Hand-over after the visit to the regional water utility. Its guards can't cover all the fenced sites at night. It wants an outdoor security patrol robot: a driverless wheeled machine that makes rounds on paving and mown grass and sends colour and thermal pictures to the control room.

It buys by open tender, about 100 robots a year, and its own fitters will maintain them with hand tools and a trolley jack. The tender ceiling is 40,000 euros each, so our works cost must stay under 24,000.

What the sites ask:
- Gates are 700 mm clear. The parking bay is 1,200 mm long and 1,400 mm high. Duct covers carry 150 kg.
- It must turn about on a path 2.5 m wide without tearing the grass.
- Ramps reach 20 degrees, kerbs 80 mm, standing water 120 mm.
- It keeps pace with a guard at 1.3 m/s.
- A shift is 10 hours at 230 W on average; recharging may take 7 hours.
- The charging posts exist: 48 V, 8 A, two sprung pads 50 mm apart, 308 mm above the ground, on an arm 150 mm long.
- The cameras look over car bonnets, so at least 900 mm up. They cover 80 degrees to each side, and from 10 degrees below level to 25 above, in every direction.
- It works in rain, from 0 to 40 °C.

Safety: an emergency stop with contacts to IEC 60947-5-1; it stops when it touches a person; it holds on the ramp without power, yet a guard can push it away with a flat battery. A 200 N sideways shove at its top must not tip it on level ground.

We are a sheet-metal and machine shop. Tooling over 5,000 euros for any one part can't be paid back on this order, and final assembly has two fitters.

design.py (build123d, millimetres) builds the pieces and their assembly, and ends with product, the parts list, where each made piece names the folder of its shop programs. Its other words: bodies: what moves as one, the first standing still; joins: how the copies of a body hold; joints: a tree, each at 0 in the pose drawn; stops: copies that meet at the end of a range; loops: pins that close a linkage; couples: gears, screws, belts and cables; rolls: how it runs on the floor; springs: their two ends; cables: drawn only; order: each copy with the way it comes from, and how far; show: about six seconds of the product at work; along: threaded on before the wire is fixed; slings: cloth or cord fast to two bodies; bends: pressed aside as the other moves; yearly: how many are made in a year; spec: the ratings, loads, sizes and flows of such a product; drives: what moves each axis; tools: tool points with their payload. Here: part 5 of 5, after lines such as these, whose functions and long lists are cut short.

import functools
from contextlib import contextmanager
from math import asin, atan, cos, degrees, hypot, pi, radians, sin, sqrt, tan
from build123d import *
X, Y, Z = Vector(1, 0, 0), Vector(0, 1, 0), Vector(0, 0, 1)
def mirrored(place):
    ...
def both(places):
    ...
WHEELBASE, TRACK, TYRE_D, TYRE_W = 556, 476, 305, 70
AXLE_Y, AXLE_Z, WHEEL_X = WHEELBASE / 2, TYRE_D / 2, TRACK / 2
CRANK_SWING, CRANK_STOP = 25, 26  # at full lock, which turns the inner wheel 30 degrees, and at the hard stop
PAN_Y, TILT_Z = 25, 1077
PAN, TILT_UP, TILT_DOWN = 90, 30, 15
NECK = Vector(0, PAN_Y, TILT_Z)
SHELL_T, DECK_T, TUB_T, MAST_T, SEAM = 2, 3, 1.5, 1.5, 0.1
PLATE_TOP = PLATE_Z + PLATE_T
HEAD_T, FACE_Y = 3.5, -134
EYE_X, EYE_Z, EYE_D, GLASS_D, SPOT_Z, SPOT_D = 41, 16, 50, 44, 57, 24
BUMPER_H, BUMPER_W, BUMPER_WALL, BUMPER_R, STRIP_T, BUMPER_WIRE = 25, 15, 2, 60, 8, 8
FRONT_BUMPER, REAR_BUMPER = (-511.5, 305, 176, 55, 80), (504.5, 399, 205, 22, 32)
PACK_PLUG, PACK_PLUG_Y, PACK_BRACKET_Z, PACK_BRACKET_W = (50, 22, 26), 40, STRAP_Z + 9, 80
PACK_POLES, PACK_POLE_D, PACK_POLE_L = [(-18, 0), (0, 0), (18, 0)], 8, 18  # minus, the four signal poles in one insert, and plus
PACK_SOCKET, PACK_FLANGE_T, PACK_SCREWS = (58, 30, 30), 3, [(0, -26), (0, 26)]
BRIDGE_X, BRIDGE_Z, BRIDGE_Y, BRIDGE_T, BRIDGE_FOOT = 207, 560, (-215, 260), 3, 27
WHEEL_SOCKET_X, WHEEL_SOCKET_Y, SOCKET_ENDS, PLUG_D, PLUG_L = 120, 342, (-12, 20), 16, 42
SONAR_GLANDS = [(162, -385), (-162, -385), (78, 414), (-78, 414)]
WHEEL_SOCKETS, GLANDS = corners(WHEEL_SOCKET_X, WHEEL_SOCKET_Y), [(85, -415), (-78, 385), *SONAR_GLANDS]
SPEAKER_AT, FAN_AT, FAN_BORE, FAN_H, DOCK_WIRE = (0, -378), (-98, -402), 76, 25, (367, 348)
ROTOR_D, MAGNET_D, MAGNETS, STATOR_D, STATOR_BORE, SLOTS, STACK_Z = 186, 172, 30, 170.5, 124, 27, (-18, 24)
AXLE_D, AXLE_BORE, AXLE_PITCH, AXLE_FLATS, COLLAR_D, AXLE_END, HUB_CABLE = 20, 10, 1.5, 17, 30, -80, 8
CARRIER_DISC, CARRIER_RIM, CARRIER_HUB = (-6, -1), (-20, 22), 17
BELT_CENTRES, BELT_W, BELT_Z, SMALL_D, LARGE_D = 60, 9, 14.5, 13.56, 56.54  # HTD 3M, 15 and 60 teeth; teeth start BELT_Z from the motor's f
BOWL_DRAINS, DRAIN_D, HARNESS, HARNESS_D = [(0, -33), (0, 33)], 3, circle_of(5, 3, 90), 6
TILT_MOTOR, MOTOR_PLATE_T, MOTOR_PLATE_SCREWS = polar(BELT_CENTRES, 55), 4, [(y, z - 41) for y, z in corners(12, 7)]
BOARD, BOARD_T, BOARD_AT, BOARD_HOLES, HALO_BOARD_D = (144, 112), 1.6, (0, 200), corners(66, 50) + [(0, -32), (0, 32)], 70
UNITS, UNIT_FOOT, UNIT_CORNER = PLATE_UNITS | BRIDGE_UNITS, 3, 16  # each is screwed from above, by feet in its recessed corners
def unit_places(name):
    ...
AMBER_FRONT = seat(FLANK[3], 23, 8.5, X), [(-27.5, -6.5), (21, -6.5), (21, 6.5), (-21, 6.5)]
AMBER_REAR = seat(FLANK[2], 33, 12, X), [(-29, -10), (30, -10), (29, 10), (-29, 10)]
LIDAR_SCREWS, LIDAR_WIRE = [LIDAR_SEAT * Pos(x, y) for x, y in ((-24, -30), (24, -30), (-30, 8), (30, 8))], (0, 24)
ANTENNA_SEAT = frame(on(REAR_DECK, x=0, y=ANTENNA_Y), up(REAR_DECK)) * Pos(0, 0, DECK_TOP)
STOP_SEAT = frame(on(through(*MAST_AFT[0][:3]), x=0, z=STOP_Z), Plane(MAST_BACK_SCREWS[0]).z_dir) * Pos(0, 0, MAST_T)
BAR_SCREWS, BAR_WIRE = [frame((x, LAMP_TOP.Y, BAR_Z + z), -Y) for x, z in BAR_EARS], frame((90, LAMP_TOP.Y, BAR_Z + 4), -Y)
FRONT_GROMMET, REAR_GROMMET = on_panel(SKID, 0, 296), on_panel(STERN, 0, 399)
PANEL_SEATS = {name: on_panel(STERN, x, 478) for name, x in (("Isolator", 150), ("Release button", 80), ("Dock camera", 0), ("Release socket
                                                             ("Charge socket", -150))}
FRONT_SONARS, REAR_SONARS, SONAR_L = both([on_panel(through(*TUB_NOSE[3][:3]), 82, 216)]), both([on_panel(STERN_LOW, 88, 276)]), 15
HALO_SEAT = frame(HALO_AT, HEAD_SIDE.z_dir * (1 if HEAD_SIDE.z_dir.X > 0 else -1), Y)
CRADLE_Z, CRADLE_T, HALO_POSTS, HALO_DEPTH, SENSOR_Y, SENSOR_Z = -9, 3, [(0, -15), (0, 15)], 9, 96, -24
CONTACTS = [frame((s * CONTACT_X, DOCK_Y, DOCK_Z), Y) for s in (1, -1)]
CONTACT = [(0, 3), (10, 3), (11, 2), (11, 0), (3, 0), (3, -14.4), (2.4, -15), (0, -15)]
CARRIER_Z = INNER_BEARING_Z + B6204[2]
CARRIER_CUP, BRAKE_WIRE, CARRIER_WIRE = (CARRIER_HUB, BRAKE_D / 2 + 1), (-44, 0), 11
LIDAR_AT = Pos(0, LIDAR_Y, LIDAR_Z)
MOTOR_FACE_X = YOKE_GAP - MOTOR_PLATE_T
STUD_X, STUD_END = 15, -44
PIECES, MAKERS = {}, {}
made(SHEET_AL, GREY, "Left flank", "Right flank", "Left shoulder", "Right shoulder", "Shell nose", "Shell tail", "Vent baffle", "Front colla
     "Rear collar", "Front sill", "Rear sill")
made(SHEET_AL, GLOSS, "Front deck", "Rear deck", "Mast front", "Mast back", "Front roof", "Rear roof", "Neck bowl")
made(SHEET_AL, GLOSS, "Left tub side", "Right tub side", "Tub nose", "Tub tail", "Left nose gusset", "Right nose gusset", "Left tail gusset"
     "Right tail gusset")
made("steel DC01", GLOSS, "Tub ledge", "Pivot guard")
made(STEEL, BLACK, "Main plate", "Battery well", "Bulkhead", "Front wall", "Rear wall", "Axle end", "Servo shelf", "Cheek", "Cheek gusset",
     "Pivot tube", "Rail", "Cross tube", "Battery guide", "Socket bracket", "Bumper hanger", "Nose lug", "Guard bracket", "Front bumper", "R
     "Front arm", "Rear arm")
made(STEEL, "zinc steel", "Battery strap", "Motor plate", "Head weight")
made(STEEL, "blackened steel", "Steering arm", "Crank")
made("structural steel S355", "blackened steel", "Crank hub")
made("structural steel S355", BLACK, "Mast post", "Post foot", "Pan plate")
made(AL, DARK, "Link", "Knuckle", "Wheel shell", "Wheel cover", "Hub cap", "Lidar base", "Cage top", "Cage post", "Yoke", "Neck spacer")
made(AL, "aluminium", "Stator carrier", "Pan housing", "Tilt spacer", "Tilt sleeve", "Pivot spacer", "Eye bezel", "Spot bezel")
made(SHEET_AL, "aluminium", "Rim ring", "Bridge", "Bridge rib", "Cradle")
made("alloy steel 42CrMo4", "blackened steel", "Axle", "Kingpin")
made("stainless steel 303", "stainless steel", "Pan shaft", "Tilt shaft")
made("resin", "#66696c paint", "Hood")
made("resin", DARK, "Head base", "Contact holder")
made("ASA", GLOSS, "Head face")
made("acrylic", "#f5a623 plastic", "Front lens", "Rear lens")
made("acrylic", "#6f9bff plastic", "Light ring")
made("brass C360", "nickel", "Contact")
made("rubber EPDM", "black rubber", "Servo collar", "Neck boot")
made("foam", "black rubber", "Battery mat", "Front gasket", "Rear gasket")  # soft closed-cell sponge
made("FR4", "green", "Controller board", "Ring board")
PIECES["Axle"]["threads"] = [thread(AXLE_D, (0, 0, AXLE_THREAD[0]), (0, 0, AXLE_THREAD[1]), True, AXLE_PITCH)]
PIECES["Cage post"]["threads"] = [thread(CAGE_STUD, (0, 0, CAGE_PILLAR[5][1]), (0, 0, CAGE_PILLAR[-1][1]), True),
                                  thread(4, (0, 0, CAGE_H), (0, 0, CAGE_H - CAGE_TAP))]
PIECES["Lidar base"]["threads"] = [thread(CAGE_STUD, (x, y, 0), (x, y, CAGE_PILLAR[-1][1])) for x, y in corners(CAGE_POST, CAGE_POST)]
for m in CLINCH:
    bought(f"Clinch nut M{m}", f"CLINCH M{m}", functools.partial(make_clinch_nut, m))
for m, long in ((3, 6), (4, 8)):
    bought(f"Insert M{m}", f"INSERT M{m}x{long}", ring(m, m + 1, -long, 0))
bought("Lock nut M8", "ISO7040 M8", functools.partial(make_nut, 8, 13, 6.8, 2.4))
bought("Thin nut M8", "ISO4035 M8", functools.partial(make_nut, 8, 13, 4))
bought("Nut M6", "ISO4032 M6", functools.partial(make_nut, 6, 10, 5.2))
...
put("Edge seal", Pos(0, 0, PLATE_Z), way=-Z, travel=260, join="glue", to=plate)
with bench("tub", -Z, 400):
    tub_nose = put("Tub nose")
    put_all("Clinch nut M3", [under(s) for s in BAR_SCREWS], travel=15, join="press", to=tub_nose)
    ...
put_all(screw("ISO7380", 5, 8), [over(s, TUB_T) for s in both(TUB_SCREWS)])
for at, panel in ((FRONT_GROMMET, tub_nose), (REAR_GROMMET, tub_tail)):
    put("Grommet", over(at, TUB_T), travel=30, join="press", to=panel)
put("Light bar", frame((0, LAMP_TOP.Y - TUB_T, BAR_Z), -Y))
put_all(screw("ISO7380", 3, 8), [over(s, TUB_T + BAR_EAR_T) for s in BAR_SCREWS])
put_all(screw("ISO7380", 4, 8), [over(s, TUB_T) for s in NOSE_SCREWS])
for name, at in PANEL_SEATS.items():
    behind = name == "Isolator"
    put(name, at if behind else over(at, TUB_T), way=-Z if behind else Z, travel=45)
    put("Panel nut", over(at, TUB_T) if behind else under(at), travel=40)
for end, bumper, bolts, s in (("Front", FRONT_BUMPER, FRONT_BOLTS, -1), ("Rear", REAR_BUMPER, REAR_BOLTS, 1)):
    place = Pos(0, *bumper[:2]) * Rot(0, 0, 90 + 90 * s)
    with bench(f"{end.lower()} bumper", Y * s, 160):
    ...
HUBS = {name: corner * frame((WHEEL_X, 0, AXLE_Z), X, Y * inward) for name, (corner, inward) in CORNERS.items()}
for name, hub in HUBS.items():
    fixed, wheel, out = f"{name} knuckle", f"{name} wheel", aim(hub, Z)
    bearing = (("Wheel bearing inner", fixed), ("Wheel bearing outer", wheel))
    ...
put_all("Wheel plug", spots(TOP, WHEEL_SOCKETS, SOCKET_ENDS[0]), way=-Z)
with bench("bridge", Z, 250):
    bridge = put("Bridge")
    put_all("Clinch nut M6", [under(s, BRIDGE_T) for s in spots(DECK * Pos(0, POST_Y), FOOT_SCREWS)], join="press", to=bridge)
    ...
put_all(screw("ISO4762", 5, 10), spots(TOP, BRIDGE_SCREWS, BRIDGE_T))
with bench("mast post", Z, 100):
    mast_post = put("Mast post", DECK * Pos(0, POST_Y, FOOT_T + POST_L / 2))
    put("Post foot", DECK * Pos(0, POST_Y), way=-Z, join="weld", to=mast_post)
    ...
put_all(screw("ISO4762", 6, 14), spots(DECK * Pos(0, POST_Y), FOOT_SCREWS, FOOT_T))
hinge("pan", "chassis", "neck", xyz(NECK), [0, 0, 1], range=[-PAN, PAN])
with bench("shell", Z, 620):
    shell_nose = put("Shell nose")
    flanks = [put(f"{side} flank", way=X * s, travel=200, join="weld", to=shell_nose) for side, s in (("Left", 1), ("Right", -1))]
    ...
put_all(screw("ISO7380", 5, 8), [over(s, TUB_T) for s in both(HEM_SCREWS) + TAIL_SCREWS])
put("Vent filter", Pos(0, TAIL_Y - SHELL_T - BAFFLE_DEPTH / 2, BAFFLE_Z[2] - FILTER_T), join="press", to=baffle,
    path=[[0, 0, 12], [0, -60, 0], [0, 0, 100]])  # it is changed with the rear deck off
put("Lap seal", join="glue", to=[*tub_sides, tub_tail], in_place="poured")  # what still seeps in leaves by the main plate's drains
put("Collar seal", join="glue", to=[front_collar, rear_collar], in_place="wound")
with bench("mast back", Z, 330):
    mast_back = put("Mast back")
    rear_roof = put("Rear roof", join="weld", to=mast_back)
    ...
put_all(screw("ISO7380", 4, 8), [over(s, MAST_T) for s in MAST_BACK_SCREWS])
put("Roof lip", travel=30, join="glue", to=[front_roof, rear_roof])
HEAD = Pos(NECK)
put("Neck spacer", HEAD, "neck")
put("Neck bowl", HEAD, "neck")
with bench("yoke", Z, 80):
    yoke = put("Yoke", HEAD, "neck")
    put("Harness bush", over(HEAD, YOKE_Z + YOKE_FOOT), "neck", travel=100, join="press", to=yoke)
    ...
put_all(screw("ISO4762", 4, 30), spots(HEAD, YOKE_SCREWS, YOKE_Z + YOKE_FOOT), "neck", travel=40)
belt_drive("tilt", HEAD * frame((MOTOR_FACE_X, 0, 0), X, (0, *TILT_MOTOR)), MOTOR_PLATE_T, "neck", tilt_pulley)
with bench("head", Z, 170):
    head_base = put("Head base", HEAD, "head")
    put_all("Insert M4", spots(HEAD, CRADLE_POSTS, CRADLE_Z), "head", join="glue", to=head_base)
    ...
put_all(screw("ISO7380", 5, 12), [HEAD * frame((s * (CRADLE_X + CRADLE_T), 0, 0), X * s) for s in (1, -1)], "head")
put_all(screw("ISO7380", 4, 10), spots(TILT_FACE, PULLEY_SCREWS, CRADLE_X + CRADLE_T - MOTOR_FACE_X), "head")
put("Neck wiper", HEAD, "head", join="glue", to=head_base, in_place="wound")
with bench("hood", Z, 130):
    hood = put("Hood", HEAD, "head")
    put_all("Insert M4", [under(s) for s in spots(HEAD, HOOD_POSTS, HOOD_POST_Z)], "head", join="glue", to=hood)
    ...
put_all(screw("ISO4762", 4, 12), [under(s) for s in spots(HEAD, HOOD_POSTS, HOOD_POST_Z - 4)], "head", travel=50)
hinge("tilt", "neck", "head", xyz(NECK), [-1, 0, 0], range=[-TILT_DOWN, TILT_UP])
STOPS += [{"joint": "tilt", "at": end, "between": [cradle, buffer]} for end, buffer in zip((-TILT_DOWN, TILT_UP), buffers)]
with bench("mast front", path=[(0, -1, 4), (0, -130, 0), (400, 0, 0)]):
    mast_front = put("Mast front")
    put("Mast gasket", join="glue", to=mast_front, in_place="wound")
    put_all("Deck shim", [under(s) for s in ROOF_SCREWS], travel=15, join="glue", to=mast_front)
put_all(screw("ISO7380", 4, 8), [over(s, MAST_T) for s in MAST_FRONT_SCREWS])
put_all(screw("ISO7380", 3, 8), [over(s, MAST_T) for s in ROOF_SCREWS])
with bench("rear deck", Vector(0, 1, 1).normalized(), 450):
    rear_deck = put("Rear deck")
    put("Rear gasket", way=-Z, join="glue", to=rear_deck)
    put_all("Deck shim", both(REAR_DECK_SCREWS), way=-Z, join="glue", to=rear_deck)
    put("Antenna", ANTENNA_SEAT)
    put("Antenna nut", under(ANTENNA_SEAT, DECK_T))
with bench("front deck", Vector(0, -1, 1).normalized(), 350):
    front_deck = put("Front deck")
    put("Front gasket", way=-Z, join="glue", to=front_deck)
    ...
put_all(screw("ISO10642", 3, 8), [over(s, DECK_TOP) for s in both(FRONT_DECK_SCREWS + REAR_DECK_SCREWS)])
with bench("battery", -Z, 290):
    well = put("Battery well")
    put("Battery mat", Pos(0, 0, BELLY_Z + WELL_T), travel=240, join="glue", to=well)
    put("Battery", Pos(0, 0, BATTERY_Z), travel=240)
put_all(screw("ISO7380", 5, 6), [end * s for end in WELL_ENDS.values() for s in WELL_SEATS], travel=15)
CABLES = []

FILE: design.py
def cable(d, *way, finish="black rubber"):
    """A cable through corners, each rounded to four diameters; a body's name holds for the corners after it."""
    body, stations, through_points = "chassis", [], []
    for item in way:
        if isinstance(item, str):
            body = item
        else:
            stations.append((body, Vector(item)))
    for k, (body, p) in enumerate(stations):
        before, after = p - stations[max(k - 1, 0)][1], stations[min(k + 1, len(stations) - 1)][1] - p
        if k in (0, len(stations) - 1):
            through_points.append([body, xyz(p), xyz((before + after).normalized())])
            continue
        lead = min(max(4 * d * tan(radians(before.get_angle(after) / 2)), 1), before.length * (0.95 if k == 1 else 0.49),
                   after.length * (0.95 if k == len(stations) - 2 else 0.49))
        through_points += [[body, xyz(p + run.normalized() * s * lead), xyz(run.normalized())] for run, s in ((before, -1), (after, 1))]
    CABLES.append({"d": d, "finish": finish, "through": through_points})


def leave(name, x=0, run=24, rise=None, k=0):
    """From a unit's socket straight out, and then up or down to the height rise."""
    place, edge = unit_places(name)[k], -UNITS[name][0][1] / 2 - 6
    ends = [point(place, x, edge, 12), point(place, x, edge - run, 12)]
    return ends + ([[*ends[1][:2], rise]] if rise else [])


def reach(*words, **named):
    return leave(*words, **named)[::-1]


BOARD_TOP = BRIDGE_Z + 10 - BRIDGE_T + BOARD_T
# The controller board's upright sockets: middle, from the board's middle
BOARD_SOCKETS = {"J1": (-61, 26), "J2": (-61, -4), "J3": (-42, -48), "J4": (-20, -48), "J5": (10, -48), "J6": (42, -48), "J7": (63, -16),
                 "J8": (63, 16), "J9": (42, 48), "J10": (17, 48), "J11": (-38, 45), "J13": (-63, -22), "J14": (-63, -36), "J15": (-8, 47)}


def board(socket, rise, along=0):
    x, y = BOARD_AT[0] + BOARD_SOCKETS[socket][0] + along, BOARD_AT[1] + BOARD_SOCKETS[socket][1]
    return [(x, y, BOARD_TOP), (x, y, rise)]


def on_place(place, *points):
    return [point(place, *p) for p in points]


def behind_panel(name, run):
    return on_place(PANEL_SEATS[name], (0, 0, TUB_T - 30), (0, 0, -30 - run))


RED, BLUE = "red plastic", "blue plastic"
SOCKET_TOP, ISOLATOR_SEAT = PACK_BRACKET_Z + PACK_SOCKET[2], PANEL_SEATS["Isolator"]
# The contactor box's row of sockets: 18 apart for the heavy plugs, 10 for the light ones
WAYS = dict(zip(("minus", "plus", "front drive", "rear drive"), range(-59, 0, 18))) | dict(
    zip(("front servo", "rear servo", "Converter 24 V", "Converter 12 V", "charge", "coil"), range(12, 63, 10)))
MINUS_X, PLUS_X = PACK_POLES[0][0], PACK_POLES[-1][0]
cable(8, (MINUS_X, PACK_PLUG_Y, SOCKET_TOP), (MINUS_X, PACK_PLUG_Y, 476), *reach("Contactor", WAYS["minus"], 34, 470))
cable(8, (PLUS_X, PACK_PLUG_Y, SOCKET_TOP), (PLUS_X, PACK_PLUG_Y, 480), *reach("Fuse box", -26, 34, 480), finish=RED)
cable(8, *leave("Fuse box", 24, 34, 440), (60, 340, 495), *on_place(ISOLATOR_SEAT, (-STUD_X, 0, -120), (-STUD_X, 0, STUD_END)), finish=RED)
cable(8, *on_place(ISOLATOR_SEAT, (STUD_X, 0, STUD_END), (STUD_X, 0, -140)), *reach("Contactor", WAYS["plus"], 34, 505), finish=RED)
cable(8, *leave("Contactor", WAYS["front drive"], 32, 485), (-60, 120, 485), *reach("Wheel drive", -35, 32, 485), finish=RED)
cable(8, *leave("Contactor", WAYS["rear drive"], 32, 455), (135, 240, 455), *reach("Wheel drive", -35, 32, 455, 1), finish=RED)
for k, (name, axle) in enumerate(AXLES.items()):
    cable(6, *leave("Contactor", WAYS[f"{name} servo"], 26, 496), *on_place(axle, (56, -66, 496), (12, -66, 446), (12, -40, 446)), finish=RED)
    cable(5, *leave("Wheel drive", 38, 50, 446, k), *on_place(axle, (-12, -68, 446), (-12, -40, 446)), finish=BLUE)
for name, rise in (("Converter 24 V", 450), ("Converter 12 V", 460)):
    cable(5, *leave("Contactor", WAYS[name], 20, rise), (-66, 130, rise), (40, -120, rise), *reach(name, -22, 20, rise), finish=RED)
cable(6, *behind_panel("Charge socket", 30), *reach("Charge diode", 14, 24, 485), finish=RED)
cable(4, *leave("Charge diode", -15, 16, 450), *reach("Fuse box", 0, 20, 450), finish=RED)
cable(4, *leave("Charge diode", -8, 16, 460), *reach("Contactor", WAYS["charge"], 16, 460))
for k, contact in enumerate(CONTACTS):
    x, y = GLANDS[1][0] + 2.3 * (2 * k - 1), GLANDS[1][1]
    cable(4, *on_place(contact, (0, 0, CONTACT[-1][1]), (0, 0, -48)), (contact.position.X / 2, DOCK_WIRE[0], 345), (-25, *DOCK_WIRE), (x, *DOCK_WIRE),
          (x, y, 362), (x, y, 440), *reach("Charge diode", 7 * k - 1, 14, 440), finish=RED)

for name, (corner, inward) in CORNERS.items():
    hub, knuckle, rear = HUBS[name], f"{name} knuckle", name.startswith("rear")
    socket, sheath = Vector(WHEEL_SOCKET_X, -inward * (WHEEL_SOCKET_Y - AXLE_Y), 0), CARRIER_Z - 5
    cable(HUB_CABLE, knuckle, *on_place(hub, (0, 0, sheath), (0, 0, AXLE_END - 32)), "chassis",
          *on_place(corner, socket + Vector(-6, -inward * 8, 156), socket + Vector(16, -inward * 10, 235), socket + Z * 290,
                    socket + Z * (PLATE_TOP + SOCKET_ENDS[0] - PLUG_L)))
    cable(HUB_CABLE, *on_place(corner, socket + Z * (PLATE_TOP + SOCKET_ENDS[1]), socket + Z * 500), *reach("Wheel drive", 12 * inward - 8, 32, 500, rear))
    # Its sheath ends in the axle, and the cores fan out through the slot to coils, brake and encoder
    for y in (-2.3, 0, 2.3):
        cable(2.2, knuckle, *on_place(hub, (0, y, sheath), (0, y, -12.5), (-42, y, -12.5), (-54, y, -25), (-72, y, -25), (-74, y, STACK_Z[0] - 5)))
    cable(2, knuckle, *on_place(hub, (2.5, 0, sheath), (2.5, 0, -9), (*BRAKE_WIRE, -9), (*BRAKE_WIRE, CARRIER_DISC[1])))
    cable(2.5, knuckle, *on_place(hub, (-1, 0, sheath), (-1, 0, -14.4), (-26, 0, -14.4), (-26, -30, -14), (-6, -30, -14)))

# Through the bridge
cable(6, *leave("Converter 12 V", 8, 24, 490), (40, -15, 490), (40, -15, 572), *reach("Computer", -40, 20)[1:], finish=RED)
cable(6, *leave("Converter 24 V", 20, 24, 500), (-88, 221, 500), (-88, 221, 625), *board("J1", 625)[::-1], finish=RED)
cable(6, *leave("Converter 12 V", 22, 24, 510), (-88, 198, 510), (-88, 198, 625), *board("J2", 625)[::-1], finish=RED)
cable(6, *board("J11", 620), *reach("Safety relay", 37, 20, 620))
cable(4, *leave("Safety relay", -30, 16, 520), *reach("Contactor", WAYS["coil"], 16, 520))
cable(5, *board("J7", 620), (88, 175, 620), (88, 175, 475), (-75, -250, 475), *reach("Wheel drive", 25, 22, 475), finish=BLUE)
cable(5, *board("J8", 620), (88, 220, 620), (88, 220, 490), *reach("Wheel drive", 25, 22, 490, 1), finish=BLUE)
cable(3, *board("J13", 605), (-94, 180, 605), (-94, 180, 465), (0, PACK_PLUG_Y, 465), (0, PACK_PLUG_Y, SOCKET_TOP), finish=BLUE)
cable(3, *board("J14", 600), (-81, 174, 600), (-81, 174, 445), *reach("Inertial unit", 0, 14, 445), finish=BLUE)
cable(4, *board("J6", 610, -5), (60, -25, 610), *reach("Computer", -60, 24), finish=BLUE)
cable(4, *board("J3", 605), *reach("Router", 40, 18, 605))
cable(4, *board("J6", 625), *reach("Ethernet switch", -40, 18, 625))
cable(3, *board("J6", 600, 5), *reach("Amplifier", 30, 14, 600))
cable(5, *leave("Computer", -80, 20, 625), *reach("Ethernet switch", 44, 20, 625), finish=BLUE)
cable(5, *leave("Router", -35, 20, 615), *reach("Ethernet switch", 30, 20, 615), finish=BLUE)
cable(4, *leave("Ethernet switch", -26, 18, 635), *reach("Amplifier", 10, 18, 635), finish=BLUE)
cable(3, *leave("Router", 20, 14, 650), *on_place(ANTENNA_SEAT, (0, 0, -50), (0, 0, -12)))
cable(6, *on_place(LIDAR_AT, (*LIDAR_WIRE, 0), (*LIDAR_WIRE, -60)), *reach("Ethernet switch", 15, 26, 650), finish=BLUE)
cable(4, *behind_panel("Dock camera", 40), (15, 330, 502), (15, -15, 502), (15, -15, 572), *reach("Computer", -15, 20)[1:], finish=BLUE)
cable(3, *leave("Amplifier", -8, 21, 508), (60, -355, 508), (60, SPEAKER_AT[1], 412), (26, SPEAKER_AT[1], 412))
cable(3, *board("J10", 605), (94, 212, 605), (94, 212, 470), (FAN_AT[0] + 20, -345, 470), (FAN_AT[0] + 20, -345, 390), (FAN_AT[0] + 20, FAN_AT[1] + 40, 390))

# Stop loops and brake release
cable(4, *on_place(STOP_SEAT, (0, 0, -30), (0, 0, -48)), (0, 150, 670), *reach("Safety relay", -18, 18, 670))
cable(4, (0, FRONT_BUMPER[0] - BUMPER_W / 2, FRONT_BUMPER[1]), (0, FRONT_BUMPER[0] + 22, FRONT_BUMPER[1]),
      *on_place(FRONT_GROMMET, (0, 0, 22), (0, 0, -34)), (15, -443, 345), (GLANDS[0][0], -443, 345), (*GLANDS[0], 345), (*GLANDS[0], 508),
      *reach("Safety relay", -6, 16, 508))
cable(4, (0, REAR_BUMPER[0] + BUMPER_W / 2, REAR_BUMPER[1]), (0, REAR_BUMPER[0] - 20, REAR_BUMPER[1]),
      *on_place(REAR_GROMMET, (0, 0, 16), (0, 0, -14)), (-30, 425, 450), (-40, 380, 530), *reach("Safety relay", 14, 16, 530))
for name, x, along in (("Release button", 70, 4), ("Release socket", -70, -6)):
    cable(5, *behind_panel(name, 40), (x, 300, 620), *board("J15", 620, along)[::-1])
cable(3, *on_place(PANEL_SEATS["Release button"], (6, 0, TUB_T - 30), (6, 0, -50)), (-60, 330, 612), *reach("Safety relay", 30, 18, 612))

# Sonars: along the inside of the tub, and up through a gland
for at, (x, y), way, rise in zip(FRONT_SONARS, SONAR_GLANDS, (-12, -24), (494, 502)):
    cable(4, *on_place(at, (0, 0, TUB_T - SONAR_L), (0, 0, -SONAR_L - 10)), (at.position.X, -362, 262), (x, y, 330), (x, y, rise),
          *reach("Safety relay", way, 14, rise))
for at, (x, y), way, rise in zip(REAR_SONARS, SONAR_GLANDS[2:], (20, 9), (590, 600)):
    cable(4, *on_place(at, (0, 0, TUB_T - SONAR_L), (0, 0, -SONAR_L - 14)), (x, y, 345), (x, y, 470), (-78, 290, rise),
          *reach("Safety relay", way, 26, rise))

# Lamps
cable(3, *board("J9", 640, -10), (88, 190, 640), (88, 190, 505), (70, -380, 500), *on_place(BAR_WIRE, (0, 60, -45), (0, 0, -45), (0, 0, TUB_T)))
for s, hand in ((1, lambda place: place), (-1, mirrored)):
    cable(2, *board("J9", 645, 2.5 * s - 2.5), (s * 60, 150, 645), (s * 170, -230, 600), *on_place(hand(AMBER_FRONT[0]), (0, 0, -22), (0, 0, -SHELL_T - 4)))
    cable(2, *board("J9", 630, 2.5 * s + 7.5), *on_place(hand(AMBER_REAR[0]), (0, 0, -40), (0, 0, -SHELL_T - 4)))

# Up the mast, through the pan shaft, and into the head
PLUG_Y, SENSOR_TOP = SENSOR_Y + 4, SENSOR_Z + 9

cable(4, *board("J4", 640), (50, 110, 700), (62, 70, 860), (72, 72, 880), (70, 62, 945), (BELT_CENTRES + 6, PAN_Y + 19, 945))
for (x, y), start, end, finish in zip(HARNESS, (
        [*board("J5", 650), (-40, 135, 700), (-48, 45, 770)], [*leave("Ethernet switch", 2, 26, 670), (-20, 5, 730)],
        [*leave("Ethernet switch", -10, 26, 645), (40, 15, 700)]), (
        [(-8, 35, -40), (-8, 56, 14), (0, SENSOR_Y - 5, 14), (0, SENSOR_Y - 5, SENSOR_TOP)],
        [(-8, -22, -34), (-8, -28, 44), (-EYE_X, -30, 52), (-EYE_X, -50, 30), (-EYE_X, -70, 30)],
        [(8, -22, -34), (8, -30, 44), (EYE_X, -30, 44), (EYE_X, -44, 44)]), ("black rubber", BLUE, BLUE)):
    cable(HARNESS_D, *start, (x, PAN_Y + y, 810), (x, PAN_Y + y, 870), "neck", *on_place(HEAD, (x, y, -75), (x, y, -42)), "head", *on_place(HEAD, *end),
          finish=finish)
cable(3, "head", *on_place(HEAD, (-7, SENSOR_Y, SENSOR_TOP), (-7, SENSOR_Y, 26), (-60, 70, 50)), "neck",
      *on_place(HEAD, (-58, *TILT_MOTOR), (MOTOR_FACE_X - 50, *TILT_MOTOR)))
cable(2, "head", *on_place(HEAD, (0, PLUG_Y, SENSOR_TOP), (0, PLUG_Y, 68), (0, 20, 76), (0, -70, SPOT_Z), (0, FACE_Y + 30, SPOT_Z)))
for s, halo in zip((1, -1), both([HALO_SEAT])):
    cable(3.5, "head", *on_place(HEAD, (s * 4, PLUG_Y, SENSOR_TOP), (s * 4, PLUG_Y, 6), (s * 70, 70, 20), (s * 74, -20, 26)),
          *on_place(HEAD * halo, (0, 0, -30), (0, 0, -HALO_DEPTH - BOARD_T)))


def copies(piece):
    shape = MAKERS[piece]()
    return [place * shape for place in PLACES[piece]]


if __name__ == "__main__":
    assembly = Compound(children=[
        *copies("Main plate"),  # Main plate
        *copies("Clinch nut M6"),  # Clinch nut M6
        *copies("Clinch nut M5"),  # Clinch nut M5
        *copies("Clinch nut M4"),  # Clinch nut M4
        *copies("Rail"),  # Rail
        *copies("Cross tube"),  # Cross tube
        *copies("Bulkhead"),  # Bulkhead
        *copies("Front wall"),  # Front wall
        *copies("Servo shelf"),  # Servo shelf
        *copies("Axle end"),  # Axle end
        *copies("Pivot tube"),  # Pivot tube
        *copies("Cheek"),  # Cheek
        *copies("Cheek gusset"),  # Cheek gusset
        *copies("Guard bracket"),  # Guard bracket
        *copies("Rear wall"),  # Rear wall
        *copies("Bumper hanger"),  # Bumper hanger
        *copies("Nose lug"),  # Nose lug
        *copies("Tub ledge"),  # Tub ledge
        *copies("Battery guide"),  # Battery guide
        *copies("Socket bracket"),  # Socket bracket
        *copies("Battery socket"),  # Battery socket
        *copies("Rivet nut"),  # Rivet nut
        *copies("Wall grommet"),  # Wall grommet
        *copies("Gland"),  # Gland
        *copies("Gland nut"),  # Gland nut
        *copies("Servo collar"),  # Servo collar
        *copies("Wheel drive"),  # Wheel drive
        *copies("Converter 24 V"),  # Converter 24 V
        *copies("Converter 12 V"),  # Converter 12 V
        *copies("Contactor"),  # Contactor
        *copies("Fuse box"),  # Fuse box
        *copies("Inertial unit"),  # Inertial unit
        *copies("Charge diode"),  # Charge diode
        *copies("Speaker"),  # Speaker
        *copies("Button screw M4x10"),  # Button screw M4x10
        *copies("Fan"),  # Fan
        *copies("Battery strap"),  # Battery strap
        *copies("Cap screw M5x16"),  # Cap screw M5x16
        *copies("Steering servo"),  # Steering servo
        *copies("Steering output"),  # Steering output
        *copies("Cap screw M5x14"),  # Cap screw M5x14
        *copies("Crank hub"),  # Crank hub
        *copies("Crank"),  # Crank
        *copies("Crank washer"),  # Crank washer
        *copies("Cap screw M6x16"),  # Cap screw M6x16
        *copies("Link"),  # Link
        *copies("Link bush"),  # Link bush
        *copies("Pivot screw"),  # Pivot screw
        *copies("Washer M8"),  # Washer M8
        *copies("Lock nut M8"),  # Lock nut M8
        *copies("Damper body"),  # Damper body
        *copies("Damper rod"),  # Damper rod
        *copies("Bump stop"),  # Bump stop
        *copies("Coil spring"),  # Coil spring
        *copies("Damper screw"),  # Damper screw
        *copies("Knuckle"),  # Knuckle
        *copies("Kingpin bush"),  # Kingpin bush
        *copies("Steering arm"),  # Steering arm
        *copies("Cap screw M8x20"),  # Cap screw M8x20
        *copies("Grease nipple"),  # Grease nipple
        *copies("Kingpin"),  # Kingpin
        *copies("Kingpin seal"),  # Kingpin seal
        *copies("Circlip"),  # Circlip
        *copies("Pivot spacer"),  # Pivot spacer
        *copies("Tie rod"),  # Tie rod
        *copies("Thin nut M8"),  # Thin nut M8
        *copies("Ball socket"),  # Ball socket
        *copies("Ball stud"),  # Ball stud
        *copies("Pivot guard"),  # Pivot guard
        *copies("Button screw M5x8"),  # Button screw M5x8
        *copies("Wheel socket"),  # Wheel socket
        *copies("Edge seal"),  # Edge seal
        *copies("Tub nose"),  # Tub nose
        *copies("Clinch nut M3"),  # Clinch nut M3
        *copies("Left tub side"),  # Left tub side
        *copies("Right tub side"),  # Right tub side
        *copies("Tub tail"),  # Tub tail
        *copies("Left nose gusset"),  # Left nose gusset
        *copies("Left tail gusset"),  # Left tail gusset
        *copies("Right nose gusset"),  # Right nose gusset
        *copies("Right tail gusset"),  # Right tail gusset
        *copies("Contact holder"),  # Contact holder
        *copies("Insert M4"),  # Insert M4
        *copies("Contact"),  # Contact
        *copies("Nut M6"),  # Nut M6
        *copies("Cable lug"),  # Cable lug
        *copies("Thin nut M6"),  # Thin nut M6
        *copies("Button screw M4x8"),  # Button screw M4x8
        *copies("Grommet"),  # Grommet
        *copies("Light bar"),  # Light bar
        *copies("Button screw M3x8"),  # Button screw M3x8
        *copies("Isolator"),  # Isolator
        *copies("Panel nut"),  # Panel nut
        *copies("Release button"),  # Release button
        *copies("Dock camera"),  # Dock camera
        *copies("Release socket"),  # Release socket
        *copies("Charge socket"),  # Charge socket
        *copies("Sonar"),  # Sonar
        *copies("Front bumper"),  # Front bumper
        *copies("Front arm"),  # Front arm
        *copies("Front strip"),  # Front strip
        *copies("Tube plug"),  # Tube plug
        *copies("Button screw M6x14"),  # Button screw M6x14
        *copies("Rear bumper"),  # Rear bumper
        *copies("Rear arm"),  # Rear arm
        *copies("Rear strip"),  # Rear strip
        *copies("Axle"),  # Axle
        *copies("Slot liner"),  # Slot liner
        *copies("Wheel cover"),  # Wheel cover
        *copies("Lip seal"),  # Lip seal
        *copies("Wheel bearing inner"),  # Wheel bearing inner
        *copies("Wheel bearing outer"),  # Wheel bearing outer
        *copies("Encoder ring"),  # Encoder ring
        *copies("Cover seal"),  # Cover seal
        *copies("Key"),  # Key
        *copies("Stator carrier"),  # Stator carrier
        *copies("Stator"),  # Stator
        *copies("Brake body"),  # Brake body
        *copies("Brake disc"),  # Brake disc
        *copies("Encoder head"),  # Encoder head
        *copies("Wheel shell"),  # Wheel shell
        *copies("Rotor pin"),  # Rotor pin
        *copies("Spring pin"),  # Spring pin
        *copies("Rotor"),  # Rotor
        *copies("Hub cap"),  # Hub cap
        *copies("Button screw M4x12"),  # Button screw M4x12
        *copies("Tyre"),  # Tyre
        *copies("Rim ring"),  # Rim ring
        *copies("Button screw M4x16"),  # Button screw M4x16
        *copies("Axle nut"),  # Axle nut
        *copies("Axle seal"),  # Axle seal
        *copies("Wheel plug"),  # Wheel plug
        *copies("Bridge"),  # Bridge
        *copies("Standoff"),  # Standoff
        *copies("Bridge rib"),  # Bridge rib
        *copies("Computer"),  # Computer
        *copies("Router"),  # Router
        *copies("Ethernet switch"),  # Ethernet switch
        *copies("Safety relay"),  # Safety relay
        *copies("Amplifier"),  # Amplifier
        *copies("Controller board"),  # Controller board
        *copies("Cap screw M5x10"),  # Cap screw M5x10
        *copies("Mast post"),  # Mast post
        *copies("Post foot"),  # Post foot
        *copies("Pan plate"),  # Pan plate
        *copies("Pan housing"),  # Pan housing
        *copies("Stop pin"),  # Stop pin
        *copies("Pan bearing inner"),  # Pan bearing inner
        *copies("Pan bearing outer"),  # Pan bearing outer
        *copies("Button screw M4x14"),  # Button screw M4x14
        *copies("Pan shaft"),  # Pan shaft
        *copies("V ring"),  # V ring
        *copies("Pan pulley"),  # Pan pulley
        *copies("Set screw M4x8"),  # Set screw M4x8
        *copies("Gimbal servo"),  # Gimbal servo
        *copies("Gimbal shaft"),  # Gimbal shaft
        *copies("Button screw M3x10"),  # Button screw M3x10
        *copies("Motor pulley"),  # Motor pulley
        *copies("Set screw M3x6"),  # Set screw M3x6
        *copies("Belt"),  # Belt
        *copies("Cap screw M6x14"),  # Cap screw M6x14
        *copies("Shell nose"),  # Shell nose
        *copies("Left flank"),  # Left flank
        *copies("Right flank"),  # Right flank
        *copies("Shell tail"),  # Shell tail
        *copies("Left shoulder"),  # Left shoulder
        *copies("Right shoulder"),  # Right shoulder
        *copies("Vent baffle"),  # Vent baffle
        *copies("Front sill"),  # Front sill
        *copies("Rear sill"),  # Rear sill
        *copies("Front collar"),  # Front collar
        *copies("Rear collar"),  # Rear collar
        *copies("Front lens"),  # Front lens
        *copies("Amber module"),  # Amber module
        *copies("Rear lens"),  # Rear lens
        *copies("Vent filter"),  # Vent filter
        *copies("Lap seal"),  # Lap seal
        *copies("Collar seal"),  # Collar seal
        *copies("Rear deck"),  # Rear deck
        *copies("Mast gasket"),  # Mast gasket
        *copies("Rear gasket"),  # Rear gasket
        *copies("Deck shim"),  # Deck shim
        *copies("Antenna"),  # Antenna
        *copies("Antenna nut"),  # Antenna nut
        *copies("Front deck"),  # Front deck
        *copies("Front gasket"),  # Front gasket
        *copies("Lidar base"),  # Lidar base
        *copies("Dowel"),  # Dowel
        *copies("Lidar"),  # Lidar
        *copies("Lidar window"),  # Lidar window
        *copies("Button screw M6x12"),  # Button screw M6x12
        *copies("Cage post"),  # Cage post
        *copies("Cage top"),  # Cage top
        *copies("Cap screw M4x16"),  # Cap screw M4x16
        *copies("Countersunk screw M3x8"),  # Countersunk screw M3x8
        *copies("Mast front"),  # Mast front
        *copies("Mast back"),  # Mast back
        *copies("Front roof"),  # Front roof
        *copies("Rear roof"),  # Rear roof
        *copies("Stop button"),  # Stop button
        *copies("Roof lip"),  # Roof lip
        *copies("Neck bowl"),  # Neck bowl
        *copies("Yoke"),  # Yoke
        *copies("Harness bush"),  # Harness bush
        *copies("Motor plate"),  # Motor plate
        *copies("Tilt buffer"),  # Tilt buffer
        *copies("Tilt sleeve"),  # Tilt sleeve
        *copies("Tilt bearing inner"),  # Tilt bearing inner
        *copies("Tilt bearing outer"),  # Tilt bearing outer
        *copies("Tilt shaft"),  # Tilt shaft
        *copies("Tilt pulley"),  # Tilt pulley
        *copies("Tilt spacer"),  # Tilt spacer
        *copies("Neck spacer"),  # Neck spacer
        *copies("Head base"),  # Head base
        *copies("Insert M3"),  # Insert M3
        *copies("Attitude sensor"),  # Attitude sensor
        *copies("Head weight"),  # Head weight
        *copies("Cap screw M4x30"),  # Cap screw M4x30
        *copies("Seam seal"),  # Seam seal
        *copies("Neck boot"),  # Neck boot
        *copies("Cradle"),  # Cradle
        *copies("Zoom camera"),  # Zoom camera
        *copies("Thermal camera"),  # Thermal camera
        *copies("Head face"),  # Head face
        *copies("Face seal"),  # Face seal
        *copies("Glass window"),  # Glass window
        *copies("Eye bezel"),  # Eye bezel
        *copies("Germanium window"),  # Germanium window
        *copies("Spot bezel"),  # Spot bezel
        *copies("White lamp"),  # White lamp
        *copies("Cap screw M4x10"),  # Cap screw M4x10
        *copies("Button screw M5x12"),  # Button screw M5x12
        *copies("Neck wiper"),  # Neck wiper
        *copies("Hood"),  # Hood
        *copies("Light ring"),  # Light ring
        *copies("Ring board"),  # Ring board
        *copies("Button screw M3x6"),  # Button screw M3x6
        *copies("Cap screw M4x12"),  # Cap screw M4x12
        *copies("Battery well"),  # Battery well
        *copies("Battery mat"),  # Battery mat
        *copies("Battery"),  # Battery
        *copies("Button screw M5x6"),  # Button screw M5x6
    ])

product = {
    "name": "Outdoor patrol robot",
    "yearly": 100,
    "pieces": PIECES,
    "bodies": BODIES,
    "joins": JOINS,
    "joints": JOINTS,
    "loops": LOOPS,
    "stops": STOPS,
    "bends": BENDS,
    "slings": [[boot, "neck", "head"]],
    "springs": SPRINGS,
    "couples": COUPLES,
    "drives": DRIVES,
    "rolls": {"along": [0, -1, 0], "wheels": WHEELS},
    "tools": [{"on": "Zoom camera-1", "at": xyz(NECK + Vector(EYE_X, FACE_Y, EYE_Z)), "payload_kg": 0}],
    "cables": CABLES,
    "order": ORDER,
    "show": [
        {"light": True, "move": {"roll": 600, "pan": 60}, "seconds": 1.5},
        {"move": {"front steering": -CRANK_SWING, "rear steering": CRANK_SWING, "pan": -PAN}, "seconds": 1.5},
        {"move": {"front steering": CRANK_SWING, "rear steering": -CRANK_SWING, "pan": 0}, "seconds": 1.2},
        {"move": {"front steering": 0, "rear steering": 0, "tilt": TILT_UP}, "seconds": 0.8},
        {"move": {"roll": 900, "tilt": -TILT_DOWN, "front right suspension": 14}, "seconds": 0.8},
        {"move": {"roll": 900 + WHEELBASE, "tilt": 0, "front right suspension": 0, "rear right suspension": 14}, "seconds": 0.8},
        {"move": {"roll": 1700, "rear right suspension": 0}, "seconds": 0.5},
    ],
    "spec": {"size": [600, 1050, 1170], "grams": 120000, "volts": 48, "watts": 230, "run_hours": 10},
}
